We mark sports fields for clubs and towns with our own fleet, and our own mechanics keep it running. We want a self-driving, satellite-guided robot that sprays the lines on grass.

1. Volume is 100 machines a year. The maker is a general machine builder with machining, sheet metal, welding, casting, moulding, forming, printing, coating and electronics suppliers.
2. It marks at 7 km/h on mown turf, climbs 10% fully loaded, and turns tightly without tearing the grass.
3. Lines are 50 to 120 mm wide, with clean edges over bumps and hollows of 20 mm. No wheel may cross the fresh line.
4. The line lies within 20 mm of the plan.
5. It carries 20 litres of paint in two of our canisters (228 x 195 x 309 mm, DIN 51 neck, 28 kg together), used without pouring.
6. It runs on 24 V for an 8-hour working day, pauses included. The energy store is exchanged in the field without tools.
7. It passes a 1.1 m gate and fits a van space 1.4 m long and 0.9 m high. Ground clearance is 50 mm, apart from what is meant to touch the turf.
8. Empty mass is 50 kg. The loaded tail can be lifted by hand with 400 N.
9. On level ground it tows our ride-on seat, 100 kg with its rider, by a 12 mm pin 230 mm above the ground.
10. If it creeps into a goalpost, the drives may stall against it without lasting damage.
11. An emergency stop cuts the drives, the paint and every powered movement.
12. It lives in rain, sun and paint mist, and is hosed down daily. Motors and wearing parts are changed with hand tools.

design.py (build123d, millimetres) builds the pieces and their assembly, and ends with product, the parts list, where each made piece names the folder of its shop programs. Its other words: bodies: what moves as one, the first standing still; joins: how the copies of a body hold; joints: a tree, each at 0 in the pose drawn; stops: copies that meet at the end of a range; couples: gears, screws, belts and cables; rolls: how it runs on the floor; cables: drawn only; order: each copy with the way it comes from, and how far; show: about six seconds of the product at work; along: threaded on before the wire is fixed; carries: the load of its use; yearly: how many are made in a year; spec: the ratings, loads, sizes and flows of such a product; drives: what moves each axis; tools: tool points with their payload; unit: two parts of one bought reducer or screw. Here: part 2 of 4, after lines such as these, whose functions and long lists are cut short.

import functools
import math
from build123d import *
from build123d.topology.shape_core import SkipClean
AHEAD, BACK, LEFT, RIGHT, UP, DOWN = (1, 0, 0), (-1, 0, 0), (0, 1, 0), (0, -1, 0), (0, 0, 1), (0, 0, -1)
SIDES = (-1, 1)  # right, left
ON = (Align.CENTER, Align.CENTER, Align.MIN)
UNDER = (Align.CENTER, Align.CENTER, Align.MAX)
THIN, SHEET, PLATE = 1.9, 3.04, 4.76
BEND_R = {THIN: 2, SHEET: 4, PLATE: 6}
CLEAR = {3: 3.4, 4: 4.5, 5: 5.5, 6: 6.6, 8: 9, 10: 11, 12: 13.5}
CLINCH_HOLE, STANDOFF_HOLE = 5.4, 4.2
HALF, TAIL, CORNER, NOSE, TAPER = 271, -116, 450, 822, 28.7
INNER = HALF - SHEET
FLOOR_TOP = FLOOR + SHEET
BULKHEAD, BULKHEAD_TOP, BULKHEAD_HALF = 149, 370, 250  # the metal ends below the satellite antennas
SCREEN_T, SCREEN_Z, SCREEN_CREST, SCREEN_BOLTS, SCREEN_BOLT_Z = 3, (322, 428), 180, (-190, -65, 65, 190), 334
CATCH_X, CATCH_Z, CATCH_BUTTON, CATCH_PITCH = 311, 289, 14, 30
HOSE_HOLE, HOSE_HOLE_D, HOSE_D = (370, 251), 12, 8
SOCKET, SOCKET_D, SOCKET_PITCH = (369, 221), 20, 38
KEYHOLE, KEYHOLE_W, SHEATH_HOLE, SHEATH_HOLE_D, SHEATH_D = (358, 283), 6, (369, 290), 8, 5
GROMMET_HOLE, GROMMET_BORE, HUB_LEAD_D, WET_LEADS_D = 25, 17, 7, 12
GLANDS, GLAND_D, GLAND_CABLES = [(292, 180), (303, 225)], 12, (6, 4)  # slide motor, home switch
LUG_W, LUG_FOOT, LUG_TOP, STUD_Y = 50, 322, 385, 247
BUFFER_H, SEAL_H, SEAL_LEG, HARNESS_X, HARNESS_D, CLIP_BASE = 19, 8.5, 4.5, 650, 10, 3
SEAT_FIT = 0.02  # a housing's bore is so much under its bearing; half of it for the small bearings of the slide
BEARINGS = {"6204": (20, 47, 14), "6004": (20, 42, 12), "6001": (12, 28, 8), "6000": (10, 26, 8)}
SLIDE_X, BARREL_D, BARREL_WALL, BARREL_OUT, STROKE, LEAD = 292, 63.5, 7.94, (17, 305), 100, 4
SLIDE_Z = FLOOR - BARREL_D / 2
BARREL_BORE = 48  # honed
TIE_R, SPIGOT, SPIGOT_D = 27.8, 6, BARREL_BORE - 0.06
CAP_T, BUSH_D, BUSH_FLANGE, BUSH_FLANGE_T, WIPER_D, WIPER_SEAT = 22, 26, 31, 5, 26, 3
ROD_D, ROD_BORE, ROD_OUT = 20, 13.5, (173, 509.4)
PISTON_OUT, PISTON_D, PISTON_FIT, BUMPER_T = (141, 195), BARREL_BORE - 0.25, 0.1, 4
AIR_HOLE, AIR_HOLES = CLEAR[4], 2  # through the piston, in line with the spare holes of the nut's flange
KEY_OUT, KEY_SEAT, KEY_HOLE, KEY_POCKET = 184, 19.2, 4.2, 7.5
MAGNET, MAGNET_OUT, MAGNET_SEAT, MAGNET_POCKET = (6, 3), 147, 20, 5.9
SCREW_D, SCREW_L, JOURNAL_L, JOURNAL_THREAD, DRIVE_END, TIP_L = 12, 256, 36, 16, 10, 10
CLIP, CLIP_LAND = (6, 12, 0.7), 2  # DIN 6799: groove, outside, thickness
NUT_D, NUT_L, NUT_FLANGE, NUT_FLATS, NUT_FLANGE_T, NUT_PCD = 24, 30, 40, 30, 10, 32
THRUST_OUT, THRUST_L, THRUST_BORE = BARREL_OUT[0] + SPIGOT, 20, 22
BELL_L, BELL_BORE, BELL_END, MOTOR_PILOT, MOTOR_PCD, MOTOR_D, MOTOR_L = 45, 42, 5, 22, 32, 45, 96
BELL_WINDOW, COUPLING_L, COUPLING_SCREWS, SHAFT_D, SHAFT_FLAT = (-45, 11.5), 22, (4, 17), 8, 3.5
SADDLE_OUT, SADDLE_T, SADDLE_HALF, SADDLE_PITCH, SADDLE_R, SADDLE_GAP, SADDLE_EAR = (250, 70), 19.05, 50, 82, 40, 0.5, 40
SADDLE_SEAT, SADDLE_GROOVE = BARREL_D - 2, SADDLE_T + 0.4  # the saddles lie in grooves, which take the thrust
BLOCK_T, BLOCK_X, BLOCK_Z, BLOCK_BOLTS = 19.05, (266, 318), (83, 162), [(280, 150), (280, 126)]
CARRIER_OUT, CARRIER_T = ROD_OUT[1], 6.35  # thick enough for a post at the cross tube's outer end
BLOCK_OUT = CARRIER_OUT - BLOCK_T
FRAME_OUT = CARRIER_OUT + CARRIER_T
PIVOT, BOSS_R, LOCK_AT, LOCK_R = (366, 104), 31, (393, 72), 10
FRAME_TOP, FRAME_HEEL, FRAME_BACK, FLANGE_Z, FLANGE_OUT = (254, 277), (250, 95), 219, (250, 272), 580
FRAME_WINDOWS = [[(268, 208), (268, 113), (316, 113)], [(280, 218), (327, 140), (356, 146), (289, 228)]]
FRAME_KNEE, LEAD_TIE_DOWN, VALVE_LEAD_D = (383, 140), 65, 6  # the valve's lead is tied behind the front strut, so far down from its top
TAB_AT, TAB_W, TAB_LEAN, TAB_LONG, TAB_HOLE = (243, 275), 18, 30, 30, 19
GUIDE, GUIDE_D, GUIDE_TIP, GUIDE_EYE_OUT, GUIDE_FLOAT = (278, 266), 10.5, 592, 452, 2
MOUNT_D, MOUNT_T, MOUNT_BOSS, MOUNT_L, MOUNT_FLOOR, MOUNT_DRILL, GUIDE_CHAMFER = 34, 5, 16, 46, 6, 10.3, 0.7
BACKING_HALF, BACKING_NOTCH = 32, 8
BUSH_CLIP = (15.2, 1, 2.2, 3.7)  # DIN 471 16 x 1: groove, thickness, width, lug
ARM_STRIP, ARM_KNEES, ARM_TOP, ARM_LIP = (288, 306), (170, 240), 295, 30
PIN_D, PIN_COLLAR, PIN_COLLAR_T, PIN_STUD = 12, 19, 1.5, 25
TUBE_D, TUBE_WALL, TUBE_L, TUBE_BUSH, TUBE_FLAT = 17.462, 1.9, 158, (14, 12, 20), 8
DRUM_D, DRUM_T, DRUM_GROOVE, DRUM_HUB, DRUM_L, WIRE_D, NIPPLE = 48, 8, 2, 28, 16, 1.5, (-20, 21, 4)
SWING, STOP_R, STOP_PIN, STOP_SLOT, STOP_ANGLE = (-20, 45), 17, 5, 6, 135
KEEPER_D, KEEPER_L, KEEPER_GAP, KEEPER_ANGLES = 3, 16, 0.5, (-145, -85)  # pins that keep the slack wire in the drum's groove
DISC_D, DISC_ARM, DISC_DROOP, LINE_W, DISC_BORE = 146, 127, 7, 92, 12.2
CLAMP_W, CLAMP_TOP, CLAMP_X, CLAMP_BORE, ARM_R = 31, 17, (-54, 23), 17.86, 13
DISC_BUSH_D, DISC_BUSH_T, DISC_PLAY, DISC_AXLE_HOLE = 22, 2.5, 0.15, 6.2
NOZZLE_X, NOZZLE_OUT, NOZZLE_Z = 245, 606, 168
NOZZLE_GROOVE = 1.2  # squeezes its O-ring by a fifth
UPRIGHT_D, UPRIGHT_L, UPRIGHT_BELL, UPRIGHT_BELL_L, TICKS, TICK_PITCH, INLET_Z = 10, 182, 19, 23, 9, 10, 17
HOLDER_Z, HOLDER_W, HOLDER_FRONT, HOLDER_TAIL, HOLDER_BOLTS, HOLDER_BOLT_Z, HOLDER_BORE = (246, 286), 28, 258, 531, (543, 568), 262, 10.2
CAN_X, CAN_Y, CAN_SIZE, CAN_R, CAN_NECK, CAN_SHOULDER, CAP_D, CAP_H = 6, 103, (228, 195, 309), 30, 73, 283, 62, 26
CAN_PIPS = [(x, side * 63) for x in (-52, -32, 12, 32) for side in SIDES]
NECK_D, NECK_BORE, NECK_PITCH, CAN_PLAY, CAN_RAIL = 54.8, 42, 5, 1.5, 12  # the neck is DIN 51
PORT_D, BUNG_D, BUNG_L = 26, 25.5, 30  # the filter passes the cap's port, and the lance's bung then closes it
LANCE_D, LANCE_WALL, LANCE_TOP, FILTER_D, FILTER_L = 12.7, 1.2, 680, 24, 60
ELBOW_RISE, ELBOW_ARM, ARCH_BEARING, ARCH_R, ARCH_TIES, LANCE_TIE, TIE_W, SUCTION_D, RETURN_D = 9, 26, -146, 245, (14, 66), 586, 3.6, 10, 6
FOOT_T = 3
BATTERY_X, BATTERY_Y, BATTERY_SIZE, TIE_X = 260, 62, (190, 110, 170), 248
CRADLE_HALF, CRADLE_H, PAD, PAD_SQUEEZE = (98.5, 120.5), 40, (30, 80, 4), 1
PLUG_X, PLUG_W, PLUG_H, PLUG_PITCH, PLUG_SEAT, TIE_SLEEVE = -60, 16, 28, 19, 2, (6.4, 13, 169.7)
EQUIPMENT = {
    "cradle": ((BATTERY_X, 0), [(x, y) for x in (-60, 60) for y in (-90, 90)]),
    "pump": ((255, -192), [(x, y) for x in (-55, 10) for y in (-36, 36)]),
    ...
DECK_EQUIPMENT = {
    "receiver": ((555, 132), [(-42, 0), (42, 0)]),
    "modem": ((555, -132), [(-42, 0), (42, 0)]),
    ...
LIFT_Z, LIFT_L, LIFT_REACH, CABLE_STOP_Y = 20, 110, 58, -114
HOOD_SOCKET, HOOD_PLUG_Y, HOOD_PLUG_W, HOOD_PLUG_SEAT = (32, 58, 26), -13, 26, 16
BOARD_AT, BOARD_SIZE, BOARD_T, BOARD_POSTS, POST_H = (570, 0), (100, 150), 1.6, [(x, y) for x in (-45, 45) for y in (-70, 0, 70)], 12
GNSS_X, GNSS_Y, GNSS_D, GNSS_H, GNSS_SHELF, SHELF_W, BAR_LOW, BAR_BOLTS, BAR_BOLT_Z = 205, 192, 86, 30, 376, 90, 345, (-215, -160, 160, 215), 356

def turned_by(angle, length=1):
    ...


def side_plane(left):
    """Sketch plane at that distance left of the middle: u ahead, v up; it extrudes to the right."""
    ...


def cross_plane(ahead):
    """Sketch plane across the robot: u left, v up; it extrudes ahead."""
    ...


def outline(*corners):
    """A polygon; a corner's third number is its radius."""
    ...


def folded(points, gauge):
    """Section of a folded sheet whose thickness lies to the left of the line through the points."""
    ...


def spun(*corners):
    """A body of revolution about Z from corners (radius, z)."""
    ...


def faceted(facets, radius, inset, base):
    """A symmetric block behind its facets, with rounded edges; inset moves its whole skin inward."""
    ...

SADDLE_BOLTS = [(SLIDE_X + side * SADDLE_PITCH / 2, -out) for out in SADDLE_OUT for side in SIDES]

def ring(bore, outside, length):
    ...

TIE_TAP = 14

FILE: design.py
def make_rod_bush():
    r, top = ROD_D / 2 + 0.03, BUSH_FLANGE_T
    with BuildPart() as bush:
        add(spun((r, -CAP_T - SPIGOT), (BUSH_D / 2 - 0.5, -CAP_T - SPIGOT), (BUSH_D / 2 + 0.02, 1 - CAP_T - SPIGOT), (BUSH_D / 2 + 0.02, 0), (BUSH_FLANGE / 2, 0), (BUSH_FLANGE / 2, top - 1), (BUSH_FLANGE / 2 - 1, top),
                 (WIPER_D / 2 + 0.3, top), (WIPER_D / 2, top - 0.3), (WIPER_D / 2, top - WIPER_SEAT), (r, top - WIPER_SEAT)))
    return bush.part


def make_rod_wiper():  # one lip scrapes paint off the rod, the other seals
    lip, r = ROD_D / 2 - 0.1, WIPER_D / 2 + 0.04
    with BuildPart() as wiper:
        add(spun((lip, 0), (r, 0), (r, WIPER_SEAT), (lip + 1.6, WIPER_SEAT), (lip + 0.8, WIPER_SEAT + 1.5), (lip, WIPER_SEAT + 1.5), (lip + 0.6, WIPER_SEAT - 1)))
    return wiper.part


def make_breather():
    with BuildPart() as vent:
        Cylinder(4, 6, align=UNDER)
        add(hexagon(12, 4))
        Cylinder(5.5, 7, align=ON)
    return vent.part


ROD_L = ROD_OUT[1] - ROD_OUT[0]


def make_slide_rod():
    r, bore = ROD_D / 2 - 0.01, ROD_BORE / 2
    with BuildPart() as rod:
        add(spun((bore, 0), (r - 1, 0), (r, 1), (r, ROD_L - 1), (r - 1, ROD_L), (bore, ROD_L)))
        with Locations(Location((0, 0, KEY_OUT - ROD_OUT[0]), (90, 0, 0))):  # for the tips of the piston's key screws
            Cylinder(KEY_HOLE / 2, 2 * ROD_D, mode=Mode.SUBTRACT)
        with Locations(Location((0, 0, ROD_L - BLOCK_T / 2), (90, 0, 0))):
            Cylinder(3.05, 2 * ROD_D, mode=Mode.SUBTRACT)
    return rod.part


PISTON_L = PISTON_OUT[1] - PISTON_OUT[0]


def make_piston():  # carries the ball nut and guides the rod's inner end
    r, web, seat = (ROD_D - PISTON_FIT) / 2, ROD_BORE / 2, ROD_OUT[0] - PISTON_OUT[0]
    with BuildPart() as piston:
        add(spun((NUT_D / 2 + 0.05, 0), (PISTON_D / 2 - 1, 0), (PISTON_D / 2, 1), (PISTON_D / 2, PISTON_L - 1), (PISTON_D / 2 - 1, PISTON_L), (r + 0.5, PISTON_L), (r, PISTON_L - 0.5),
                 (r, seat), (web, seat), (web, NUT_L), (NUT_D / 2 + 0.05, NUT_L)))
        with PolarLocations(NUT_PCD / 2, 4, 45):
            add(tapped(4, TIE_TAP), mode=Mode.SUBTRACT)
        with PolarLocations(NUT_PCD / 2, AIR_HOLES):  # the barrel's air passes from one side of the piston to the other
            Hole(AIR_HOLE / 2)
        with Locations(*[Location((0, side * KEY_SEAT, KEY_OUT - PISTON_OUT[0]), (-side * 90, 0, 0)) for side in SIDES]):  # key screws
            Cylinder(KEY_POCKET / 2, PISTON_D, align=ON, mode=Mode.SUBTRACT)
            Cylinder(2, KEY_SEAT, align=UNDER, mode=Mode.SUBTRACT)
        with Locations(Location((-MAGNET_SEAT, 0, MAGNET_OUT - PISTON_OUT[0]), (0, -90, 0))):
            Cylinder(MAGNET_POCKET / 2, PISTON_D, align=ON, mode=Mode.SUBTRACT)
    return piston.part


def shaft_flat(start):
    """What is milled off a shaft's end for the coupling's set screw."""
    return Rot(0, 0, BELL_WINDOW[0]) * Solid.make_box(2, SHAFT_D, DRIVE_END - 1, Plane((SHAFT_FLAT, -SHAFT_D / 2, start)))


def make_ball_screw():
    groove = SCREW_L + TIP_L, SCREW_L + TIP_L + CLIP[2] + 0.05
    with BuildPart() as screw:
        add(spun((0, -JOURNAL_L - DRIVE_END), (4, -JOURNAL_L - DRIVE_END), (4, -JOURNAL_L), (5, -JOURNAL_L), (5, 0), (SCREW_D / 2, 0), (SCREW_D / 2, SCREW_L), (4, SCREW_L),
                 (4, groove[0]), (CLIP[0] / 2, groove[0]), (CLIP[0] / 2, groove[1]), (4, groove[1]), (4, groove[1] + CLIP_LAND), (0, groove[1] + CLIP_LAND)))
        add(shaft_flat(-JOURNAL_L - DRIVE_END), mode=Mode.SUBTRACT)
    return screw.part


def make_ball_nut():
    with BuildPart() as nut:
        Cylinder(NUT_FLANGE / 2, NUT_FLANGE_T, align=UNDER)
        Box(NUT_FLANGE, NUT_FLATS, NUT_FLANGE_T, align=UNDER, mode=Mode.INTERSECT)
        with Locations(*[turned_by(angle, NUT_PCD / 2) for angle in (0, 45, 135, 180, 225, 315)]):
            Hole(CLEAR[4] / 2)
        Cylinder(NUT_D / 2, NUT_L - 0.5, align=ON)
        Hole(SCREW_D / 2 + 0.2)
    return nut.part


def make_screw_guide():  # floating bearing of the screw's tip inside the rod
    return ring(SHAFT_D + 0.1, ROD_BORE - 0.3, TIP_L - 0.2)


def make_thrust_housing():
    _, outside, width = BEARINGS["6000"]
    r = (outside - SEAT_FIT / 2) / 2
    with BuildPart() as housing:
        add(spun((r + 0.5, 0), (BELL_BORE / 2 - 0.6, 0), (BELL_BORE / 2 - 0.1, 0.5), (BELL_BORE / 2 - 0.1, 3), (BARREL_D / 2, 3), (BARREL_D / 2, THRUST_L - SPIGOT), (SPIGOT_D / 2, THRUST_L - SPIGOT),
                 (SPIGOT_D / 2, THRUST_L - 0.5), (SPIGOT_D / 2 - 0.5, THRUST_L), (r + 0.5, THRUST_L), (r, THRUST_L - 0.5), (r, THRUST_L - width), (THRUST_BORE / 2, THRUST_L - width), (THRUST_BORE / 2, width), (r, width), (r, 0.5)))
        with PolarLocations(TIE_R, 4):
            Hole(CLEAR[4] / 2)
    return housing.part


def make_motor_bell():
    length = BELL_L + 3
    with BuildPart() as bell:
        add(spun((MOTOR_PILOT / 2, 0), (BARREL_D / 2, 0), (BARREL_D / 2, length), (BELL_BORE / 2 + 0.5, length), (BELL_BORE / 2, length - 0.5), (BELL_BORE / 2, BELL_END), (MOTOR_PILOT / 2, BELL_END)))
        with PolarLocations(TIE_R, 4):
            Hole(CLEAR[4] / 2)
        with PolarLocations(MOTOR_PCD / 2, 4, 45):
            Hole(CLEAR[4] / 2)
        with Locations(Rot(0, 0, BELL_WINDOW[0]) * Location((0, 0, BELL_WINDOW[1]), (0, 90, 0))):  # for the coupling's key, closed by a plug
            Cylinder(4, BARREL_D, align=ON, mode=Mode.SUBTRACT)
    return bell.part


def make_slide_motor():  # with the encoder under its rear cap
    with BuildPart() as motor:
        add(spun((0, -MOTOR_L), (MOTOR_D / 2 - 3, -MOTOR_L), (MOTOR_D / 2 - 1, 2 - MOTOR_L), (MOTOR_D / 2 - 1, 22 - MOTOR_L), (MOTOR_D / 2, 22 - MOTOR_L), (MOTOR_D / 2, 0),
                 (MOTOR_PILOT / 2 - 0.03, 0), (MOTOR_PILOT / 2 - 0.03, 2), (4.05, 2), (4.05, -8), (14.5, -8), (14.5, -66), (4.05, -66), (4.05, -80), (0, -80)))
        with PolarLocations(MOTOR_PCD / 2, 4, 45):
            Hole(2, 7)
    return motor.part


def make_slide_rotor():
    with BuildPart() as rotor:
        add(spun((0, -79), (4, -79), (4, -65), (14, -65), (14, -9), (4, -9), (4, 17), (0, 17)))
        add(shaft_flat(8), mode=Mode.SUBTRACT)
    return rotor.part


def make_coupling():
    with BuildPart() as coupling:
        add(spun((4, 0), (10, 0), (10, 9), (8.5, 9), (8.5, 13), (10, 13), (10, COUPLING_L), (4, COUPLING_L)))
        with Locations(*[Location((0, 0, z), (0, 90, 0)) for z in COUPLING_SCREWS]):
            Cylinder(2, 10, align=ON, mode=Mode.SUBTRACT)
    return coupling.part


def make_end_bumper():
    return ring(28, BARREL_BORE - 1.6, BUMPER_T)


def make_thrust_spacer():
    return ring(10.1, 14.287, THRUST_L - 2 * BEARINGS["6000"][2])


def make_home_switch():
    with BuildPart() as switch:
        Cylinder(4, 30, align=ON)
    return switch.part


def make_saddle():  # draws the barrel up against the floor
    top = BARREL_D / 2 - SADDLE_GAP
    with BuildPart() as saddle:
        with BuildSketch():
            add(outline((-SADDLE_HALF, top), (-SADDLE_HALF, top - SADDLE_EAR, 4), (-22, -SADDLE_R, 10), (22, -SADDLE_R, 10), (SADDLE_HALF, top - SADDLE_EAR, 4), (SADDLE_HALF, top)))
            SlotCenterPoint((0, BARREL_D), (0, 0), SADDLE_SEAT, mode=Mode.SUBTRACT)
        extrude(amount=SADDLE_T / 2, both=True)
        with Locations(*[Location((side * SADDLE_PITCH / 2, top, 0), (90, 0, 0)) for side in SIDES]):
            add(tapped(6, 16), mode=Mode.SUBTRACT)
    return saddle.part


# ---------------------------------------------------------------- spray head

def make_rod_block():
    with BuildPart() as block:
        with BuildSketch():
            add(outline(*[(x - SLIDE_X, z - SLIDE_Z, 3) for x, z in ((BLOCK_X[0], BLOCK_Z[0]), (BLOCK_X[1], BLOCK_Z[0]), (BLOCK_X[1], BLOCK_Z[1]), (BLOCK_X[0], BLOCK_Z[1]))]))
            Circle(ROD_D / 2, mode=Mode.SUBTRACT)
            with Locations(*[(x - SLIDE_X, z - SLIDE_Z) for x, z in BLOCK_BOLTS]):
                Circle(CLEAR[6] / 2, mode=Mode.SUBTRACT)
        extrude(amount=BLOCK_T)
        with Locations(Location((0, 0, BLOCK_T / 2), (90, 0, 0))):  # cross screw through the rod
            Cylinder(3.05, 20, align=ON, mode=Mode.SUBTRACT)
        with Locations(Location((0, 0, BLOCK_T / 2), (-90, 0, 0))):
            add(tapped(6, 26), mode=Mode.SUBTRACT)
    return block.part


def make_carrier_plate():
    with BuildPart() as plate:
        with BuildSketch():
            add(outline((BLOCK_X[0], BLOCK_Z[0], 3), (PIVOT[0], BLOCK_Z[0]), (PIVOT[0], PIVOT[1] + BOSS_R), (345, PIVOT[1] + BOSS_R), (345, BLOCK_Z[1], 3), (BLOCK_X[0], BLOCK_Z[1], 3)))
            add(outline((378, PIVOT[1]), (390, PIVOT[1]), (390, 152, 2), (378, 152, 2)))
            with Locations(PIVOT):
                Circle(BOSS_R)
            SlotCenterPoint(PIVOT, LOCK_AT, 2 * LOCK_R)
            with Locations(PIVOT):
                Circle(10.2 / 2, mode=Mode.SUBTRACT)
            with Locations(LOCK_AT):
                Circle(CLEAR[5] / 2, mode=Mode.SUBTRACT)
            with Locations(*BLOCK_BOLTS):
                Circle(CLEAR[6] / 2, mode=Mode.SUBTRACT)
        extrude(amount=CARRIER_T)
    return plate.part


TAB_WAY = (-turned_by(TAB_LEAN)[1], 0, turned_by(TAB_LEAN)[0])
TAB_PLANE = Plane((TAB_AT[0], -FRAME_OUT, TAB_AT[1]), x_dir=TAB_WAY, z_dir=Vector(TAB_WAY).cross(Vector(RIGHT)))
TAB_RISE = BEND_R[PLATE] + PLATE + 1
KEEPERS = [(PIVOT[0] + u, PIVOT[1] + v) for u, v in (turned_by(angle, (DRUM_D + KEEPER_D) / 2 + KEEPER_GAP) for angle in KEEPER_ANGLES)]


def make_head_frame():
    root = FRAME_BACK + BEND_R[PLATE] + PLATE + 1
    u, v = turned_by(TAB_LEAN, TAB_W / 2)
    with BuildPart() as frame:
        with BuildSketch(side_plane(-FRAME_OUT)):
            add(outline((root, FLANGE_Z[1] - 2), (root, FLANGE_Z[0] - 2), (242, 192), (*FRAME_HEEL, 6), (PIVOT[0], FRAME_HEEL[1]), (383, 128), FRAME_KNEE, FRAME_TOP,
                        (TAB_AT[0] + u, TAB_AT[1] + v), (TAB_AT[0] - u, TAB_AT[1] - v)))
            with Locations(PIVOT):
                Circle(BOSS_R)
            SlotCenterPoint(PIVOT, LOCK_AT, 2 * LOCK_R)
            for window in FRAME_WINDOWS:
                add(outline(*[(*corner, 3) for corner in window]), mode=Mode.SUBTRACT)
            with Locations(PIVOT):
                Circle(10.2 / 2, mode=Mode.SUBTRACT)
            with Locations(LOCK_AT):
                Circle(CLEAR[5] / 2, mode=Mode.SUBTRACT)
            with Locations(*KEEPERS):
                Circle(KEEPER_D / 2, mode=Mode.SUBTRACT)
            SlotArc(Edge.make_circle(STOP_R, Plane((*PIVOT, 0)), STOP_ANGLE - SWING[1] + 1, STOP_ANGLE - SWING[0] - 1), STOP_SLOT, mode=Mode.SUBTRACT)  # limits the discs' swing
        extrude(amount=PLATE)
        with BuildSketch(Plane.XY.offset(FLANGE_Z[0])):  # flange for the nozzle holder
            add(folded([(root + 1, -FRAME_OUT), (FRAME_BACK, -FRAME_OUT), (FRAME_BACK, -FLANGE_OUT)], PLATE))
        extrude(amount=FLANGE_Z[1] - FLANGE_Z[0] - 2)
        with BuildSketch(TAB_PLANE):  # tab for the cable's adjuster
            add(folded([(-1, 0), (TAB_RISE, 0), (TAB_RISE, TAB_LONG)], PLATE))
        extrude(amount=TAB_W / 2, both=True)
        with BuildSketch(cross_plane(FRAME_BACK)), Locations(*[(-out, HOLDER_BOLT_Z) for out in HOLDER_BOLTS]):
            Circle(CLEAR[5] / 2)
        extrude(amount=PLATE, mode=Mode.SUBTRACT)
        with BuildSketch(Plane(TAB_PLANE.from_local_coords((TAB_RISE, TAB_HOLE)), z_dir=TAB_WAY)):
            Circle(CLEAR[6] / 2)
        extrude(amount=-PLATE, mode=Mode.SUBTRACT)
    return frame.part


STRUT_WAY = (Vector(FRAME_TOP) - Vector(FRAME_KNEE)).normalized()
STRUT_W = Edge.make_line(*FRAME_WINDOWS[1][2:]).distance_to(Vector(FRAME_TOP) - STRUT_WAY * (LEAD_TIE_DOWN + TIE_W))
STRUT_PLANE = Plane((FRAME_TOP[0], -FRAME_OUT, FRAME_TOP[1]), x_dir=LEFT, z_dir=(STRUT_WAY.X, 0, STRUT_WAY.Y)).offset(-LEAD_TIE_DOWN)
TIED_LEAD = (VALVE_LEAD_D / 2, STRUT_W / 2)


def make_lead_tie():  # drawn tight round the strut and the valve's lead
    with BuildPart() as tie:
        with BuildSketch():
            for wall, mode in ((1, Mode.ADD), (0, Mode.SUBTRACT)):
                back, crest = -PLATE - wall, VALVE_LEAD_D + wall
                add(outline((back, -wall), (crest, -wall, VALVE_LEAD_D / 2 + wall), (crest, STRUT_W + wall, VALVE_LEAD_D / 2 + wall), (back, STRUT_W + wall)), mode=mode)
            with Locations((-PLATE - 2.5, STRUT_W / 2)):
                Rectangle(4, 4)
        extrude(amount=TIE_W / 2, both=True)
    return tie.part


GUIDE_BUSH = (GUIDE_D + 0.2, 16, 22, 9)  # bore, outside, flange, length
BUSH_GROOVE = (PLATE + 0.4, PLATE + 0.4 + BUSH_CLIP[1] + 0.1)


def make_guide_bush():
    bore, r, flange, groove, (start, end) = *[d / 2 for d in (*GUIDE_BUSH[:3], BUSH_CLIP[0])], BUSH_GROOVE
    with BuildPart() as bush:
        add(spun((bore, -2), (flange, -2), (flange, 0), (r, 0), (r, start), (groove, start), (groove, end), (r, end), (r, GUIDE_BUSH[3]), (bore, GUIDE_BUSH[3])))
    return bush.part


def make_bush_clip():
    groove, thickness, width, lug = BUSH_CLIP
    r = groove / 2
    with BuildPart() as clip:
        with BuildSketch():
            with Locations((0, 0.2 * width)):
                Circle(r + 0.8 * width)
            Rectangle(10, groove, align=(Align.CENTER, Align.MAX))
            Circle(r + lug, mode=Mode.INTERSECT)
            Circle(r, mode=Mode.SUBTRACT)
            Rectangle(3.3, groove, align=(Align.CENTER, Align.MAX), mode=Mode.SUBTRACT)
            with Locations(*[turned_by(20 * side - 90, r + 2) for side in SIDES]):  # for the pliers
                Circle(0.85, mode=Mode.SUBTRACT)
        extrude(amount=thickness)
    return clip.part


def make_guide_arm():  # keeps the head from turning about the rod
    foot, eye = -BLOCK_OUT, -GUIDE_EYE_OUT
    low, back = BLOCK_BOLTS[1][1] - 10, GUIDE[0] - 13
    with BuildPart() as arm:
        with BuildSketch(cross_plane(back)):
            add(folded([(eye - ARM_LIP, ARM_TOP - PLATE), (eye, ARM_TOP - PLATE), (eye, ARM_KNEES[1]), (foot, ARM_KNEES[0]), (foot, low)], PLATE))
        extrude(amount=ARM_STRIP[1] - back)
        with BuildSketch(side_plane(-HALF)):
            add(outline((back - 1, ARM_KNEES[0] - 8), (ARM_STRIP[0], ARM_KNEES[0] - 8, 3), (ARM_STRIP[0], ARM_KNEES[1] + 10, 3), (back - 1, ARM_KNEES[1] + 10)))
            with Locations(GUIDE):  # the bush floats up and down, so that the two rods need not be parallel
                SlotCenterToCenter(2 * GUIDE_FLOAT, GUIDE_BUSH[1] + 0.2, rotation=90)
            with Locations(*BLOCK_BOLTS):
                Circle(CLEAR[6] / 2)
        extrude(amount=HALF, mode=Mode.SUBTRACT)
    return arm.part


def make_guide_mount():
    r, hole = GUIDE_D / 2, CLEAR[6] / 2
    with BuildPart() as mount:
        add(spun((hole, 0), (MOUNT_D / 2, 0), (MOUNT_D / 2, MOUNT_T - 2), (MOUNT_D / 2 - 2, MOUNT_T), (MOUNT_BOSS / 2, MOUNT_T), (MOUNT_BOSS / 2, MOUNT_L - 1), (MOUNT_BOSS / 2 - 1, MOUNT_L),
                 (r, MOUNT_L), (r, MOUNT_FLOOR + 0.5), (MOUNT_DRILL / 2, MOUNT_FLOOR + 0.5), (MOUNT_DRILL / 2, MOUNT_FLOOR), (hole, MOUNT_FLOOR)))
    return mount.part


def make_guide_backing():  # spreads the guide rod's moment over the wall, and is notched for the hood's catch
    half, notch = BACKING_HALF, BACKING_NOTCH
    with BuildPart() as backing:
        with BuildSketch():
            add(outline((-half, -half, 4), (half, -half, 4), (half, notch, 4), (notch, notch, 2), (notch, half, 4), (-half, half, 4)))
            Circle(CLEAR[6] / 2, mode=Mode.SUBTRACT)
        extrude(amount=SHEET)
    return backing.part


GUIDE_L = GUIDE_TIP - HALF - MOUNT_FLOOR


def make_guide_rod():
    with BuildPart() as rod:
        Cylinder(GUIDE_D / 2 - 0.015, GUIDE_L, align=ON)
        chamfer(rod.edges().filter_by(GeomType.CIRCLE), GUIDE_CHAMFER)
        add(tapped(6, 16), mode=Mode.SUBTRACT)
        with Locations(Location((0, 0, GUIDE_L), (180, 0, 0))):
            add(tapped(5, 12), mode=Mode.SUBTRACT)
    return rod.part


PIN_L = PIN_COLLAR_T + TUBE_L + 2.3


def make_cross_pin():
    r = PIN_D / 2 - 0.03
    with BuildPart() as pin:
        add(spun((0, -PIN_STUD), (4, -PIN_STUD), (5, 1 - PIN_STUD), (5, 0), (PIN_COLLAR / 2, 0), (PIN_COLLAR / 2, PIN_COLLAR_T), (r, PIN_COLLAR_T), (r, PIN_L - 0.5), (r - 0.5, PIN_L), (0, PIN_L)))
        with Locations(Location((0, 0, PIN_L), (180, 0, 0))):
            add(tapped(6, 14), mode=Mode.SUBTRACT)
    return pin.part


def make_cross_tube():
    seat, depth = TUBE_BUSH[0] / 2, TUBE_BUSH[1]
    bore = TUBE_D / 2 - TUBE_WALL
    with BuildPart() as tube:
        add(spun((seat, 0), (TUBE_D / 2, 0), (TUBE_D / 2, TUBE_L), (seat, TUBE_L), (seat, TUBE_L - depth), (bore, TUBE_L - depth), (bore, depth), (seat, depth)))
        with Locations((0, TUBE_FLAT, 0)):  # the screws of the drum and the arms bear here, so both discs stay level
            Box(TUBE_D, TUBE_D, TUBE_L, align=(Align.CENTER, Align.MIN, Align.MIN), mode=Mode.SUBTRACT)
    return tube.part


def make_lift_drum():  # the lift wire wraps it
    r, bore = DRUM_D / 2, TUBE_D / 2 + 0.02
    with BuildPart() as drum:
        add(spun((bore, 0), (r, 0), (r, 3), (r - DRUM_GROOVE, 3), (r - DRUM_GROOVE, 5), (r, 5), (r, DRUM_T), (DRUM_HUB / 2, DRUM_T), (DRUM_HUB / 2, DRUM_L), (bore, DRUM_L)))
        with Locations(turned_by(STOP_ANGLE, STOP_R)):
            Hole(STOP_PIN / 2)
        with Locations(turned_by(*NIPPLE[:2])):  # takes the wire's nipple
            Hole(NIPPLE[2] / 2)
        with Locations(Rot(0, 0, DISC_DROOP) * Location((0, 0, (DRUM_T + DRUM_L) / 2), (-90, 0, 0))):
            Cylinder(2, DRUM_HUB, align=ON, mode=Mode.SUBTRACT)
    return drum.part


def disc_arm(side):
    """A clamp that slides on the cross tube, with a trailing leg on that side (1: left); y = 0 is the leg's inner face."""
    far, near = side * (SHEET - CLAMP_W), side * SHEET
    with BuildPart() as arm:
        with BuildSketch(cross_plane(CLAMP_X[0])):
            add(folded([(near, -ARM_R - 2), (near, CLAMP_TOP), (far, CLAMP_TOP), (far, -ARM_R - 2)][::side], SHEET))
        extrude(amount=CLAMP_X[1] - CLAMP_X[0])
        with BuildSketch(side_plane(near)):
            add(outline((CLAMP_X[0], CLAMP_TOP - SHEET - BEND_R[SHEET] - 1), (CLAMP_X[0] - 8, ARM_R - 1), (-DISC_ARM - ARM_R, ARM_R - 1, 5), (-DISC_ARM - ARM_R, -ARM_R - 2, 13), (CLAMP_X[0], -ARM_R - 2)))
        extrude(amount=side * SHEET)
        with BuildSketch(side_plane(0)):
            Circle(CLAMP_BORE / 2)
            with Locations((-DISC_ARM, 0)):
                Circle(DISC_AXLE_HOLE / 2)
        extrude(amount=CLAMP_W, both=True, mode=Mode.SUBTRACT)
        with Locations((0, (far + near) / 2, CLAMP_TOP)):
            Hole(CLEAR[6] / 2, SHEET)
    return arm.part


def make_outer_disc_arm():
    return disc_arm(-1)


def make_inner_disc_arm():
    return disc_arm(1)


def make_masking_disc():
    return ring(DISC_BORE, DISC_D, THIN)


def make_disc_bush():  # its flange, with the screw sunk in it, is all that stands in the spray gap
    r, bore, sink, length = DISC_BORE / 2 - 0.12, DISC_AXLE_HOLE / 2, 3 * SUNK_HEAD, DISC_BUSH_T + THIN + 2 * DISC_PLAY
    with BuildPart() as bush:
        add(spun((sink, 0), (DISC_BUSH_D / 2, 0), (DISC_BUSH_D / 2, DISC_BUSH_T), (r, DISC_BUSH_T), (r, length), (bore, length), (bore, sink - bore)))
    return bush.part


def make_nozzle_holder():
    back, bend = FRAME_BACK + PLATE, BEND_R[PLATE] + PLATE
    with BuildPart() as holder:
        with BuildSketch(side_plane(-NOZZLE_OUT)):
            add(folded([(HOLDER_FRONT, HOLDER_Z[1]), (back, HOLDER_Z[1]), (back, HOLDER_Z[0]), (HOLDER_FRONT, HOLDER_Z[0])], PLATE))
        extrude(amount=HOLDER_W / 2, both=True)
        with BuildSketch(cross_plane(back)):  # tail, slotted to centre the nozzle between the discs
            low, high = HOLDER_Z[0] + bend + 1, HOLDER_Z[1] - bend - 1
            neck, hem = HOLDER_W / 2 + 3 - NOZZLE_OUT, HOLDER_BOLT_Z - 8
            add(outline((-NOZZLE_OUT, low), (neck, low), (neck + 6, hem), (-HOLDER_TAIL, hem, 3), (-HOLDER_TAIL, high, 3), (-NOZZLE_OUT, high)))
        extrude(amount=PLATE)
        with BuildSketch(cross_plane(back)):
            with Locations((-sum(HOLDER_BOLTS) / 2, HOLDER_BOLT_Z)):
                SlotCenterToCenter(HOLDER_BOLTS[1] - HOLDER_BOLTS[0] + 10, CLEAR[5])
            with Locations((-NOZZLE_OUT, sum(HOLDER_Z) / 2)):
                Circle(CLEAR[6] / 2)
        extrude(amount=PLATE, mode=Mode.SUBTRACT)
        with Locations((NOZZLE_X, -NOZZLE_OUT, HOLDER_Z[1])):
            Hole(HOLDER_BORE / 2)
    return holder.part


def make_upright():  # graduated rod; paint passes through its bell
    r, bell = UPRIGHT_D / 2, UPRIGHT_BELL / 2
    with BuildPart() as rod:
        add(spun((0, 0), (bell, 0), (bell, UPRIGHT_BELL_L), (r, UPRIGHT_BELL_L + bell - r), (r, UPRIGHT_L - 1), (r - 1, UPRIGHT_L), (0, UPRIGHT_L)))
        for k in range(TICKS):
            z = UPRIGHT_L - TICK_PITCH * (k + 1)
            add(spun((r - 0.3, z), (r + 1, z), (r + 1, z + 0.8), (r - 0.3, z + 0.8)), mode=Mode.SUBTRACT)
        add(tapped(10, 12, 1, 21), mode=Mode.SUBTRACT)
        with Locations(Location((0, 0, INLET_Z), (0, 90, 0))):
            Cylinder(3, bell, align=ON, mode=Mode.SUBTRACT)
    return rod.part


def make_nozzle_body():
    with BuildPart() as body:
        add(spun((2, 10), (5, 10), (5, -NOZZLE_GROOVE), (6.9, -NOZZLE_GROOVE), (6.9, 0), (10.5, 0), (10.5, -4), (9, -4), (9, -44), (2, -44)))
        with BuildSketch(cross_plane(10)), Locations((0, -14)):
            Circle(11)
        extrude(amount=-30)
        with BuildSketch(cross_plane(-20)), Locations((0, -14)):  # union nut
            RegularPolygon(14, 12)
        extrude(amount=-16)
        Hole(2)
    return body.part


def make_spray_solenoid():
    with BuildPart() as coil:
        add(spun((0, 0), (11.5, 0), (11.5, 9), (15, 9), (15, 46, 2), (4, 46), (4, 50), (0, 50)))
    return coil.part


def make_nozzle_cap():  # ISO bayonet cap with a 50 degree fan tip, whose edges meet the rims of the discs
    with BuildPart() as cap:
        add(spun((9, 0), (14, 0), (14, -16), (10, -20), (5, -20), (5, -25), (0.6, -25), (2, -8), (9, -8)))
        with BuildSketch(cross_plane(0)):
            for side in SIDES:
                add(outline((side * 12, -1), (side * 20, -3), (side * 20, -16), (side * 9, -19)))
        extrude(amount=1.5, both=True)
    return cap.part


def make_nozzle_elbow():
    with BuildPart() as elbow:
        add(spun((0, -5), (3, -5), (3, 0.3), (4.5, 0.3), (4.5, 8), (0, 8)))
        with Locations(Location((0, 0, 6), (0, 45, 0))):
            Cylinder(5, 12, align=ON)
            with Locations((0, 0, 12)):
                Cylinder(6, 7, align=ON)
            Cylinder(1.5, 19, align=ON, mode=Mode.SUBTRACT)
        with Locations((0, 0, 6.5)):
            Cylinder(1.5, 12, align=UNDER, mode=Mode.SUBTRACT)
    return elbow.part


def make_adjuster():  # barrel adjuster of the lift cable
    with BuildPart() as adjuster:
        add(spun((1, -10), (3, -10), (3, 8), (5, 8), (5, 12), (3.5, 12), (3.5, 22), (1, 22)))
    return adjuster.part


# ---------------------------------------------------------------- canisters and lance

def make_canister():  # 10 litres, DIN 51 neck
    length, width, height = CAN_SIZE
    facets = [((length / 2, 0, 0), 0, 0), ((-length / 2, 0, 0), 180, 0), ((0, width / 2, 0), 90, 0), ((0, 0, height), 0, 90), ((length / 2, 0, height - 30), 0, 48), ((-length / 2, 0, height - 26), 180, 45)]
    with BuildPart() as can:
        for wall, mode in ((0, Mode.ADD), (1.5, Mode.SUBTRACT)):
            with BuildPart(mode=mode) as skin:
                add(faceted(facets, CAN_R, wall, 0))
                with BuildSketch(cross_plane(-length)):  # trough for handle and cap
                    add(outline((-44 - wall, CAN_SHOULDER - wall, 8), (44 + wall, CAN_SHOULDER - wall, 8), (58 + wall, height + 1), (-58 - wall, height + 1)))
                extrude(amount=2 * length, mode=Mode.SUBTRACT)
                with Locations((CAN_NECK, 0, CAN_SHOULDER - 6)):
                    Cylinder((NECK_BORE if wall else NECK_D) / 2, CAP_H + 4 + wall, align=ON)
        with BuildSketch(side_plane(0)):  # handle
            add(outline((-86, CAN_SHOULDER - 1), (-74, height, 14), (24, height, 14), (36, CAN_SHOULDER - 1)))
            add(outline((-68, CAN_SHOULDER - 1), (-63, height - 10, 6), (14, height - 10, 6), (19, CAN_SHOULDER - 1)), mode=Mode.SUBTRACT)
        extrude(amount=12, both=True)
        with Locations(*[(*place, height) for place in CAN_PIPS]):  # stacking pips
            Cone(4, 2.5, 2, align=ON)
    return can.part


def make_canister_cap():
    with BuildPart() as cap:
        add(spun((NECK_D / 2, 0), (CAP_D / 2 - 1, 0), (CAP_D / 2 - 1, CAP_H - 1, 2), (0, CAP_H - 1), (0, CAP_H - 4), (NECK_D / 2, CAP_H - 4)))
        with PolarLocations(CAP_D / 2 - 1, 12):
            Box(3, 4, CAP_H - 4, align=ON)
    return cap.part


def make_lance_cap():  # goes on the canister in use; its socket holds the lance upright
    closed = make_canister_cap()
    with BuildPart() as cap:
        add(closed)
        with Locations((0, 0, CAP_H - 1)):
            Cylinder(PORT_D / 2 + 2, BUNG_L, align=UNDER)
            Hole(PORT_D / 2)
    return cap.part


def make_port_plug():  # closes the port while the lance is parked
    r = PORT_D / 2 + 0.04
    with BuildPart() as plug:
        add(spun((0, 1.5), (r + 3, 1.5), (r + 3, 0), (r, 0), (r, -9), (r - 0.6, -10), (r - 1.5, -10), (r - 1.5, 0), (0, 0)))
    return plug.part


def make_lance_bung():  # lance and return hose slide through it, down to the floor of a canister of any height
    r, beside = BUNG_D / 2, (LANCE_D + RETURN_D) / 2
    with BuildPart() as bung:
        with Locations((RETURN_D / 2, 0)):
            add(spun((0, 0), (r - 1, 0), (r, 3), (r, BUNG_L - 8), (PORT_D / 2 + 0.6, BUNG_L), (0, BUNG_L)))  # its cone wedges in the port
        with BuildSketch():
            Circle(LANCE_D / 2 + 0.2)
            SlotCenterPoint((beside / 2, 0), (beside, 0), RETURN_D + 0.4)
            with Locations((4, 9)):  # vent
                Circle(1.25)
        extrude(amount=BUNG_L, mode=Mode.SUBTRACT)
    return bung.part


LANCE_LOW = FLOOR_TOP + FILTER_L - 15


def make_lance():
    return ring(LANCE_D - 2 * LANCE_WALL, LANCE_D, LANCE_TOP - LANCE_LOW)

def make_suction_filter():
    with BuildPart() as strainer:
        add(spun((0, 0), (FILTER_D / 2, 0), (FILTER_D / 2, FILTER_L), (LANCE_D / 2, FILTER_L), (LANCE_D / 2, FILTER_L - 15), (5, FILTER_L - 15), (5, 40), (10, 40), (10, 3), (0, 3)))
        with Locations((0, 0, 21)), PolarLocations(11, 8):
            Box(5, 4, 30, mode=Mode.SUBTRACT)
    return strainer.part


def make_lance_elbow():
    grip = LANCE_D / 2 - 0.04
    with BuildPart() as elbow:
        add(spun((grip, -16), (9.5, -16), (9.5, 0), (8, 2), (8, 18, 4), (0, 18), (0, 13), (4, 13), (4, 0), (grip, 0)))
        with Locations(Location((0, 0, ELBOW_RISE), (0, 90, 0))):
            Cylinder(8.5, ELBOW_ARM, align=ON)
            Cylinder(4, ELBOW_ARM, align=ON, mode=Mode.SUBTRACT)
        Cylinder(4, 12, align=ON, mode=Mode.SUBTRACT)
    return elbow.part


def make_lance_tie():  # drawn tight round the lance and the return hose
    beside = (LANCE_D + RETURN_D) / 2
    u, v = turned_by(math.degrees(math.acos((LANCE_D - RETURN_D) / 2 / beside)))
    with BuildPart() as tie:
        with BuildSketch():
            for wall, mode in ((1, Mode.ADD), (0, Mode.SUBTRACT)):
                big, small = LANCE_D / 2 + wall, RETURN_D / 2 + wall
                with BuildSketch(mode=mode):
                    Circle(big)
                    with Locations((beside, 0)):
                        Circle(small)
                    add(outline((big * u, big * v), (beside + small * u, small * v), (beside + small * u, -small * v), (big * u, -big * v)))
            with Locations((beside + RETURN_D / 2 + 2.5, 0)):
                Rectangle(4, 4)
        extrude(amount=TIE_W / 2, both=True)
    return tie.part


# ---------------------------------------------------------------- under the hood

def make_cradle():
    (x, y), base = CRADLE_HALF, BEND_R[THIN] + THIN + 1
    with BuildPart() as cradle:
        with BuildSketch(side_plane(0)):
            add(folded([(-x, CRADLE_H), (-x, 0), (x, 0), (x, CRADLE_H)], THIN))
        extrude(amount=y - base, both=True)
        with BuildSketch(cross_plane(0)):
            add(folded([(-y, CRADLE_H), (-y, 0), (y, 0), (y, CRADLE_H)], THIN))
        extrude(amount=x - base, both=True)
        with BuildSketch():
            with Locations(*EQUIPMENT["cradle"][1]):
                Circle(CLEAR[4] / 2)
            with Locations(*[(u - BATTERY_X, v) for u, v in [*SADDLE_BOLTS[2:], (TIE_X, 0)]]):
                Circle(10)
        extrude(amount=THIN, mode=Mode.SUBTRACT)
    return cradle.part


def plug_body(width):
    with BuildPart() as plug:
        Box(width, width, PLUG_H, align=ON)
        chamfer(plug.edges().filter_by(Axis.Z).group_by(Axis.X)[0], 3)
    return plug.part


def make_battery():
    length, width, height = BATTERY_SIZE
    with BuildPart() as battery:
        with Locations((0, 0, 5)):
            Box(length, width, height - 5, align=ON)
        fillet(battery.edges(), 6)
        with GridLocations(length - 16, 0, 2, 1):  # runners
            Box(10, 20, 6, align=ON)
        with GridLocations(60, width - 20, 2, 2):
            Box(20, 10, 6, align=ON)
        with BuildSketch(cross_plane(36)):  # handle
            add(outline((-45, height), (-40, height + 30, 8), (40, height + 30, 8), (45, height)))
            add(outline((-36, height), (-33, height + 22, 4), (33, height + 22, 4), (36, height)), mode=Mode.SUBTRACT)
        extrude(amount=16)
        with Locations((PLUG_X, 0, height)):  # keyed sockets
            Box(22, 42, 10, align=ON)
        with Locations((PLUG_X, 0, height + PLUG_SEAT)), GridLocations(0, PLUG_PITCH, 1, 2):
            add(plug_body(PLUG_W - 0.06), mode=Mode.SUBTRACT)
    return battery.part


def make_battery_plug():
    return plug_body(PLUG_W)


def make_battery_bar():
    with BuildPart() as bar:
        with BuildSketch(side_plane(0)):
            add(folded([(-22, 16), (-22, 0), (22, 0), (22, 16)], THIN))
        extrude(amount=100, both=True)
        Hole(CLEAR[6] / 2)
    return bar.part


def make_battery_pad():
    with BuildPart() as pad:
        Box(*PAD, align=UNDER)
    return pad.part


def make_antenna_bar():
    back, half = BULKHEAD + SHEET, GNSS_Y + SHELF_W / 2
    with BuildPart() as bar:
        with BuildSketch(cross_plane(back)):
            add(outline((-half, BAR_LOW, 3), (half, BAR_LOW, 3), (half, GNSS_SHELF - 9), (-half, GNSS_SHELF - 9)))
        extrude(amount=SHEET)
        for side in SIDES:  # shelves, which are the antennas' ground planes
            with BuildSketch(side_plane(side * GNSS_Y)):
                add(folded([(GNSS_X + SHELF_W / 2, GNSS_SHELF), (back, GNSS_SHELF), (back, BAR_LOW + 5)], SHEET))
            extrude(amount=SHELF_W / 2, both=True)
            with Locations((GNSS_X, side * GNSS_Y, GNSS_SHELF)):
                Hole(8.25, SHEET)
        with BuildSketch(cross_plane(back)), Locations(*[(y, BAR_BOLT_Z) for y in BAR_BOLTS]):
            Circle(CLEAR[5] / 2)
        extrude(amount=SHEET, mode=Mode.SUBTRACT)
    return bar.part


MOUNT_THREAD = 15.875  # 5/8-11 UNC survey mount


def make_gnss_antenna():
    with BuildPart() as antenna:
        add(spun((MOUNT_THREAD / 2, 0), (GNSS_D / 2, 0), (GNSS_D / 2, 14, 4), (26, GNSS_H, 20), (0, GNSS_H), (0, 16), (MOUNT_THREAD / 2, 16)))
        with Locations(Location((GNSS_D / 2 - 3, 0, 7), (0, 90, 0))):  # TNC socket
            Cylinder(5.5, 18, align=ON)
    return antenna.part


def make_antenna_bolt():
    with BuildPart() as bolt:
        Cylinder(MOUNT_THREAD / 2, MOUNT_THREAD, align=UNDER)
        with BuildSketch():
            RegularPolygon(23.8 / 2, 6, major_radius=False)
        extrude(amount=10)
    return bolt.part


def make_cable_stop():
    back = CABLE_STOP_Y - DECK_EQUIPMENT["cable stop"][0][1]
    with BuildPart() as stop:
        with BuildSketch(cross_plane(0)):
            add(folded([(back, LIFT_Z + 12), (back, 0), (10, 0)], SHEET))
        extrude(amount=17, both=True)
        with Locations(*DECK_EQUIPMENT["cable stop"][1]):
            Hole(CLEAR[4] / 2)
        with BuildSketch(side_plane(back)), Locations((0, LIFT_Z)):
            Circle(CLEAR[6] / 2)
        extrude(amount=-SHEET, mode=Mode.SUBTRACT)
    return stop.part


def foot_plate(holes, margin=7):
    """The flange that a bought unit stands on."""
    xs, ys = zip(*holes)
    with BuildPart() as plate:
        with BuildSketch():
            with Locations(((max(xs) + min(xs)) / 2, (max(ys) + min(ys)) / 2)):
                RectangleRounded(max(xs) - min(xs) + 2 * margin, max(ys) - min(ys) + 2 * margin, 3)
            with Locations(*holes):
                Circle(CLEAR[4] / 2, mode=Mode.SUBTRACT)
        extrude(amount=FOOT_T)
    return plate.part


def module(holes, length, width, height, fins=0):
    """A potted electronics case with keyed sockets on top, at both ends."""
    with BuildPart() as case:
        Box(length, width, height, align=ON)
        fillet(case.edges().filter_by(Axis.Z), 4)
        add(foot_plate(holes))
        with Locations((0, 0, height)):
            with GridLocations(length - 16, 0, 2, 1):
                Box(12, width - 16, 8, align=ON)
            if fins:
                with GridLocations(0, (width - 4) / (fins - 1), 1, fins):
                    Box(length - 36, 2, 8, align=ON)
    return case.part


def make_wheel_driver():
    return module(EQUIPMENT["left driver"][1], 84, 60, 26, 8)


def make_slide_driver():
    return module(EQUIPMENT["slide driver"][1], 72, 54, 22, 7)


def make_radio_case():
    return module(DECK_EQUIPMENT["receiver"][1], 72, 54, 24)


def make_contactor():
    with BuildPart() as contactor:
        add(foot_plate(EQUIPMENT["contactor"][1]))
        Cylinder(22, 56, align=ON)
        with Locations((0, 0, 56)), GridLocations(22, 0, 2, 1):
            Cylinder(5, 10, align=ON)
    return contactor.part


def make_fuse_block():
    with BuildPart() as block:
        add(foot_plate(EQUIPMENT["fuses"][1]))
        Box(52, 82, 22, align=ON)
        with Locations((0, 0, 22)), GridLocations(0, 13, 1, 6):
            Box(20, 5, 10, align=ON)
    return block.part


PUMP_PORTS, PUMP_TOP, STRAINER_X = [(58, -18), (58, 18)], 86, (18, 46)


def make_pump():
    holes = EQUIPMENT["pump"][1]
    with BuildPart() as pump:
        with Locations(*holes):  # rubber feet
            Cylinder(9, FOOT_T, align=ON)
            Hole(CLEAR[4] / 2)
        with Locations((-22.5, 0, 0)), GridLocations(65, 0, 2, 1):
            Box(16, 60, 16, align=ON)
        with BuildSketch(cross_plane(-80)), Locations((0, 40)):
            Circle(27)
        extrude(amount=110)
        with BuildSketch(cross_plane(30)), Locations((0, 40)):
            RectangleRounded(62, 62, 12)
        extrude(amount=48)
        with Locations(*[(*port, 60) for port in PUMP_PORTS]):  # push-in ports
            Cylinder(9, PUMP_TOP - 60, align=ON)
        with Locations(Location((STRAINER_X[0], PUMP_PORTS[0][1], PUMP_TOP), (0, 90, 0))):  # inlet strainer, 50 mesh, on an elbow
            Cylinder(16, STRAINER_X[1] - STRAINER_X[0], align=ON)
            Cylinder(10, PUMP_PORTS[0][0] + 10 - STRAINER_X[0], align=ON)
    return pump.part


def make_return_valve():
    with BuildPart() as valve:
        add(foot_plate(EQUIPMENT["valve"][1]))
        Box(34, 48, 32, align=ON)
        with Locations((0, -10, 32)):
            Cylinder(14, 42, align=ON)
        with Locations((-9, 16, 32), (9, 16, 32)):  # outlet and inlet
            Cylinder(7, 18, align=ON)
        with BuildSketch(cross_plane(0)), Locations((-12, 18)):  # return
            Circle(7)
        extrude(amount=-32)
    return valve.part


def make_lift_case():
    with BuildPart() as case:
        with Locations(*DECK_EQUIPMENT["lift"][1]):
            Box(16, 14, FOOT_T, align=ON)
            Hole(CLEAR[4] / 2)
        Box(22, LIFT_L, 32, align=ON)
        with BuildSketch(side_plane(-LIFT_L / 2)), Locations((0, LIFT_Z)):
            Circle(4.55)
        extrude(amount=-70, mode=Mode.SUBTRACT)
    return case.part


def make_lift_rod():
    with BuildPart() as rod:
        with BuildSketch(side_plane(-LIFT_L / 2 - LIFT_REACH)), Locations((0, LIFT_Z)):
            Circle(4.5)
        extrude(amount=-LIFT_REACH - 25)
        with Locations((0, 6 - LIFT_L / 2 - LIFT_REACH, LIFT_Z + 5)):  # eye for the wire's nipple
            Hole(2.1)
            Box(2, 8, 12, align=(Align.CENTER, Align.MAX, Align.MAX), mode=Mode.SUBTRACT)
    return rod.part


def make_hood_socket():
    with BuildPart() as socket:
        Box(*HOOD_SOCKET, align=ON)
        fillet(socket.edges().filter_by(Axis.Z), 3)
        add(foot_plate(DECK_EQUIPMENT["hood socket"][1]))
        with Locations((0, HOOD_PLUG_Y, HOOD_PLUG_SEAT)):
            add(plug_body(HOOD_PLUG_W), mode=Mode.SUBTRACT)
    return socket.part


def cable_clip(bore):  # closed on its cable, which runs along y
    with BuildPart() as clip:
        Box(bore + 16, bore + 16, CLIP_BASE - 1, align=ON)
        with Locations(Location((0, 0, CLIP_BASE + bore / 2), (90, 0, 0))):
            add(ring(bore, bore + 4, 10))
    return clip.part


def make_controller_board():
    with BuildPart() as board:
        with BuildSketch():
            RectangleRounded(*BOARD_SIZE, 3)
            with Locations(*BOARD_POSTS):
                Circle(1.6, mode=Mode.SUBTRACT)
        extrude(amount=BOARD_T)
    return board.part


# ---------------------------------------------------------------- fittings of hood and walls

STOP_RISE = 31


def make_stop_collar():
    with BuildPart() as collar:
        add(spun((0, -13), (11, -13), (11, 0), (16, 0), (16, 11, 1), (0, 11)))
    return collar.part


def make_stop_head():
    with BuildPart() as head:
        add(spun((0, 11), (9, 11), (9, 15), (20, 15), (20, STOP_RISE, 3), (0, STOP_RISE)))
        with Locations((0, 0, STOP_RISE - 8)), PolarLocations(21, 16):
            Cylinder(2, 8, align=ON, mode=Mode.SUBTRACT)
    return head.part


def make_stop_contacts():
    with BuildPart() as contacts:
        with Locations((0, 0, -13)):
            Box(29, 29, 6, align=UNDER)
            with GridLocations(0, 10, 1, 2):
                Box(36, 9.7, 34, align=UNDER)
    return contacts.part


def make_toggle_switch():  # with its sealing boot
    with BuildPart() as switch:
        add(spun((0, -9), (3, -9), (3, 0), (7, 0), (7, 6), (4, 9), (3, 20, 1.5), (0, 20)))
        with Locations((0, 0, -9)):
            Cylinder(2.4, 12, align=UNDER)
    return switch.part


def make_start_button():
    with BuildPart() as button:
        add(spun((0, -26), (6.5, -26), (6.5, -14), (8, -14), (8, 0), (9.5, 0), (9.5, 1), (8, 2.5), (6.2, 2.5), (6.2, 2), (5.8, 2), (5.8, 3), (0, 3)))
    return button.part


def make_whip_antenna():
    with BuildPart() as whip:
        add(spun((0, -14), (6, -14), (6, 0), (8, 0), (8, 12), (9, 13), (9, 24), (7.5, 26), (6, 60), (3, 64), (1.8, 80), (1.5, 306), (2.6, 307), (2.6, 318, 1), (0, 318)))
    return whip.part


def make_stub_antenna():
    with BuildPart() as stub:
        add(spun((0, -12), (3, -12), (3, 0), (4.5, 0), (4.5, 18), (3.6, 19), (4.2, 22), (3.8, 107, 2), (0, 107)))
    return stub.part


BALL_D, BALL_DROP, CATCH_BODY = 10, 26, (44, 32, 26)


def make_hood_catch():  # z runs inward from the wall; the ball stud enters from +y
    width, depth, height = CATCH_BODY
    ball = LUG_FOOT - BALL_DROP - CATCH_Z
    with BuildPart() as catch:
        Box(width, height, depth, align=ON)
        Cylinder(CATCH_BUTTON / 2 - 0.5, SHEET - 0.5, align=UNDER)
        with GridLocations(CATCH_PITCH, 0, 2, 1):
            Cylinder(2, 12, align=ON, mode=Mode.SUBTRACT)
        with Locations(Location((0, ball, INNER - STUD_Y), (-90, 0, 0))):
            Sphere(BALL_D / 2 + 0.05, mode=Mode.SUBTRACT)
            Cylinder(BALL_D / 2 - 0.4, height, align=ON, mode=Mode.SUBTRACT)
            with Locations((0, 0, -8)):  # frees the jaws
                Box(1.5, 16, height, align=ON, mode=Mode.SUBTRACT)
                add(ring(13, 16, height), mode=Mode.SUBTRACT)
    return catch.part


def make_ball_stud():
    with BuildPart() as stud:
        add(spun((0, -BALL_DROP), (3, -BALL_DROP), (3, -5), (2.5, -5), (2.5, 10), (0, 10)))
        with BuildSketch():
            RegularPolygon(5, 6, major_radius=False)
        extrude(amount=-5)
        with Locations((0, 0, -BALL_DROP)):
            Sphere(BALL_D / 2)
    return stud.part


def make_hood_buffer():
    with BuildPart() as buffer:
        add(spun((0, 0), (9, 0), (7, BUFFER_H, 3), (0, BUFFER_H)))
    return buffer.part


def make_edge_trim():  # the hood squeezes it by a quarter
    with BuildPart() as trim:
        with BuildSketch(side_plane(0)):
            add(outline((-SEAL_LEG, -6), (0, -6), (0, 0), (SCREEN_T, 0), (SCREEN_T, -6), (SCREEN_T + SEAL_LEG, -6), (SCREEN_T + SEAL_LEG, SEAL_H, 3), (-SEAL_LEG, SEAL_H, 3)))
        extrude(amount=SCREEN_CREST - 10, both=True)
    return trim.part


def make_valve_socket():
    with BuildPart() as socket:
        with BuildSketch():
            SlotCenterToCenter(SOCKET_PITCH, 10)
            Circle(13)
            with GridLocations(SOCKET_PITCH, 0, 2, 1):
                Circle(1.5, mode=Mode.SUBTRACT)
        extrude(amount=-5)
        add(spun((0, -16), (9.5, -16), (9.5, SHEET + 2), (0, SHEET + 2)))
    return socket.part


def make_valve_plug():
    with BuildPart() as plug:
        add(spun((0, 2), (9.5, 2), (9.5, 0.5), (13, 0.5), (13, 14, 1), (10, 14), (10, 30), (6, 38), (6, 48), (0, 48)))
        with Locations((0, 0, 42)):  # cable clamp
            Box(8, 22, 7)
    return plug.part


def wall_grommet(passes):
    r, bore = GROMMET_HOLE / 2, passes / 2
    with BuildPart() as grommet:
        add(spun((bore, -2), (r + 3, -2), (r + 3, 0), (r, 0), (r, SHEET), (r + 1.2, SHEET), (r - 0.5, SHEET + 3), (bore, SHEET + 3)))
    return grommet.part


def make_sheath_grommet():  # slit, so that it goes round the lift cable
    r, bore = SHEATH_HOLE_D / 2, SHEATH_D / 2
    with BuildPart() as grommet:
        add(spun((bore, -1.5), (r + 1.5, -1.5), (r + 1.5, 0), (r, 0), (r, SHEET), (r + 0.8, SHEET), (r, SHEET + 1.5), (bore, SHEET + 1.5)))
    return grommet.part


def cable_gland(bore):  # M12 x 1.5, closed on its cable
    with BuildPart() as gland:
        add(spun((0, -8), (GLAND_D / 2, -8), (GLAND_D / 2, 5.5), (8.4, 5.5), (8.4, 16), (6, 22), (0, 22)))
        add(hexagon(15, 3.5))
        Hole(bore / 2)
    return gland.part


def make_hose_bush():  # grips the hose, so that the head doesn't pull at the valve's port
    r, bore = HOSE_HOLE_D / 2, HOSE_D / 2
    with BuildPart() as bush:
        add(spun((bore, -1.5), (r + 2, -1.5), (r + 2, 0), (r, 0), (r, SHEET), (r + 0.5, SHEET), (r - 0.5, SHEET + 1.5), (bore, SHEET + 1.5)))
    return bush.part


# ---------------------------------------------------------------- standard parts

PITCH = {3: 0.5, 4: 0.7, 5: 0.8, 6: 1, 8: 1.25, 10: 1.5, 12: 1.75, 16: 2}
FLATS = {3: 5.5, 4: 7, 5: 8, 6: 10, 8: 13, 10: 16, 12: 18, 16: 24}
NUT_H = {3: 2.4, 4: 3.2, 5: 4.7, 6: 5.2, 8: 6.8, 10: 8.4, 12: 10.8, 16: 14.8}
BUTTON_HEAD = {3: (5.7, 1.65, 2), 4: (7.6, 2.2, 2.5), 5: (9.5, 2.75, 3), 6: (10.5, 3.3, 4), 8: (14, 4.4, 5)}
CAP_HEAD = {4: (7, 3), 6: (10, 5)}
SUNK_HEAD = 2.24  # ISO 10642, in diameters
LARGE_WASHER = (6.4, 18, 1.6)
WASHERS = {5: (5.3, 10, 1), 6: (6.4, 12, 1.6), 12: (13, 24, 2.5), 16: (17, 30, 3)}


def tapped(d, depth, pitch=None, drilled=None):
    """A blind tapped hole from z = 0 up, with its drilling."""
    pitch = pitch or PITCH[d]
    core, drilled = (d - pitch) / 2, drilled or depth + 3 * pitch
    return spun((0, 0), (d / 2, 0), (d / 2, depth), (core, depth), (core, drilled), (0, drilled + 0.6 * core))


def hexagon(flats, height):
    with BuildPart() as prism:
        with BuildSketch():
            RegularPolygon(flats / 2, 6, major_radius=False)
        extrude(amount=height)
    return prism.part


@functools.cache
def button_screw(d, length):
    head, height, key = BUTTON_HEAD[d]
    with BuildPart() as screw:
        add(spun((0, -length), (0.4 * d, -length), (d / 2, 0.1 * d - length), (d / 2, 0), (head / 2, 0), (head / 2, 0.15 * height), (0.42 * head, 0.55 * height), (0.25 * head, height), (0, height)))
        with Locations((0, 0, 0.35 * height)):
            add(hexagon(key, height), mode=Mode.SUBTRACT)
    return screw.part


@functools.cache
def cap_screw(d, length):
    head, key = CAP_HEAD[d]
    with BuildPart() as screw:
        add(spun((0, -length), (0.4 * d, -length), (d / 2, 0.1 * d - length), (d / 2, 0), (head / 2, 0), (head / 2, 0.9 * d), (head / 2 - 0.1 * d, d), (0, d)))
        with Locations((0, 0, d / 2)):
            add(hexagon(key, d), mode=Mode.SUBTRACT)
    return screw.part


def sunk_screw(d, length):
    head = SUNK_HEAD * d / 2
    with BuildPart() as screw:
        add(spun((0, -length), (0.4 * d, -length), (d / 2, 0.1 * d - length), (d / 2, d / 2 - head), (head, 0), (0, 0)))
        with Locations((0, 0, -0.4 * d)):
            add(hexagon(BUTTON_HEAD[d][2], d), mode=Mode.SUBTRACT)
    return screw.part


def hex_bolt(d, length, head):
    with BuildPart() as bolt:
        Cylinder(d / 2, length, align=UNDER)
        add(hexagon(FLATS[d], head))
    return bolt.part


def set_screw(d, length):
    with BuildPart() as screw:
        Cylinder(d / 2, length, align=UNDER)
        with Locations((0, 0, -d / 2)):
            add(hexagon(d / 2, d), mode=Mode.SUBTRACT)
    return screw.part


@functools.cache
def nut(d, height=None, flats=None):
    with BuildPart() as part:
        add(hexagon(flats or FLATS[d], height or NUT_H[d]))
        Hole(d / 2)
    return part.part


@functools.cache
def lock_nut(d):
    with BuildPart() as part:
        add(nut(d))
        add(spun((d / 2, NUT_H[d]), (0.47 * FLATS[d], NUT_H[d]), (0.4 * FLATS[d], NUT_H[d] + 0.3 * d), (d / 2, NUT_H[d] + 0.3 * d)))
    return part.part


def wings(d):
    with BuildPart() as part:
        Cone(d, 0.8 * d, 1.3 * d, align=ON)
        with BuildSketch(Plane.XZ):
            for side in SIDES:
                add(outline((side * 0.7 * d, 0.45 * d), (side * 2.5 * d, 1.6 * d, 0.4 * d), (side * 2.5 * d, 2.6 * d, 0.4 * d), (side * 1.5 * d, 2.6 * d, 0.4 * d), (side * 0.7 * d, 1.3 * d)))
        extrude(amount=0.2 * d, both=True)
    return part.part


def wing_nut(d):
    with BuildPart() as part:
        add(wings(d))
        Hole(d / 2)
    return part.part


def wing_screw(d, length):
    with BuildPart() as part:
        add(wings(d))
        Cylinder(d / 2, length, align=UNDER)
    return part.part


def thumb_screw(d, length):
    with BuildPart() as part:
        Cylinder(d / 2, length, align=UNDER)
        Cylinder(1.1 * d, d, align=ON)
        with PolarLocations(1.15 * d, 12):
            Cylinder(0.15 * d, d, align=ON, mode=Mode.SUBTRACT)
    return part.part


def clinch_nut():
    with BuildPart() as part:
        add(spun((2, -0.9), (CLINCH_HOLE / 2, -0.9), (CLINCH_HOLE / 2, 0), (3.95, 0), (3.95, 2), (2, 2)))
    return part.part


def flanged_bush(bore, outside, flange, length):
    with BuildPart() as bush:
        add(spun((bore / 2, -1), (flange / 2, -1), (flange / 2, 0), (outside / 2, 0), (outside / 2, length - 1), (bore / 2, length - 1)))
    return bush.part


def e_clip(groove, outside, thickness):
    with BuildPart() as clip:
        add(ring(groove, outside, thickness))
        Box(outside, 0.88 * groove, thickness, align=(Align.MIN, Align.CENTER, Align.MIN), mode=Mode.SUBTRACT)
    return clip.part
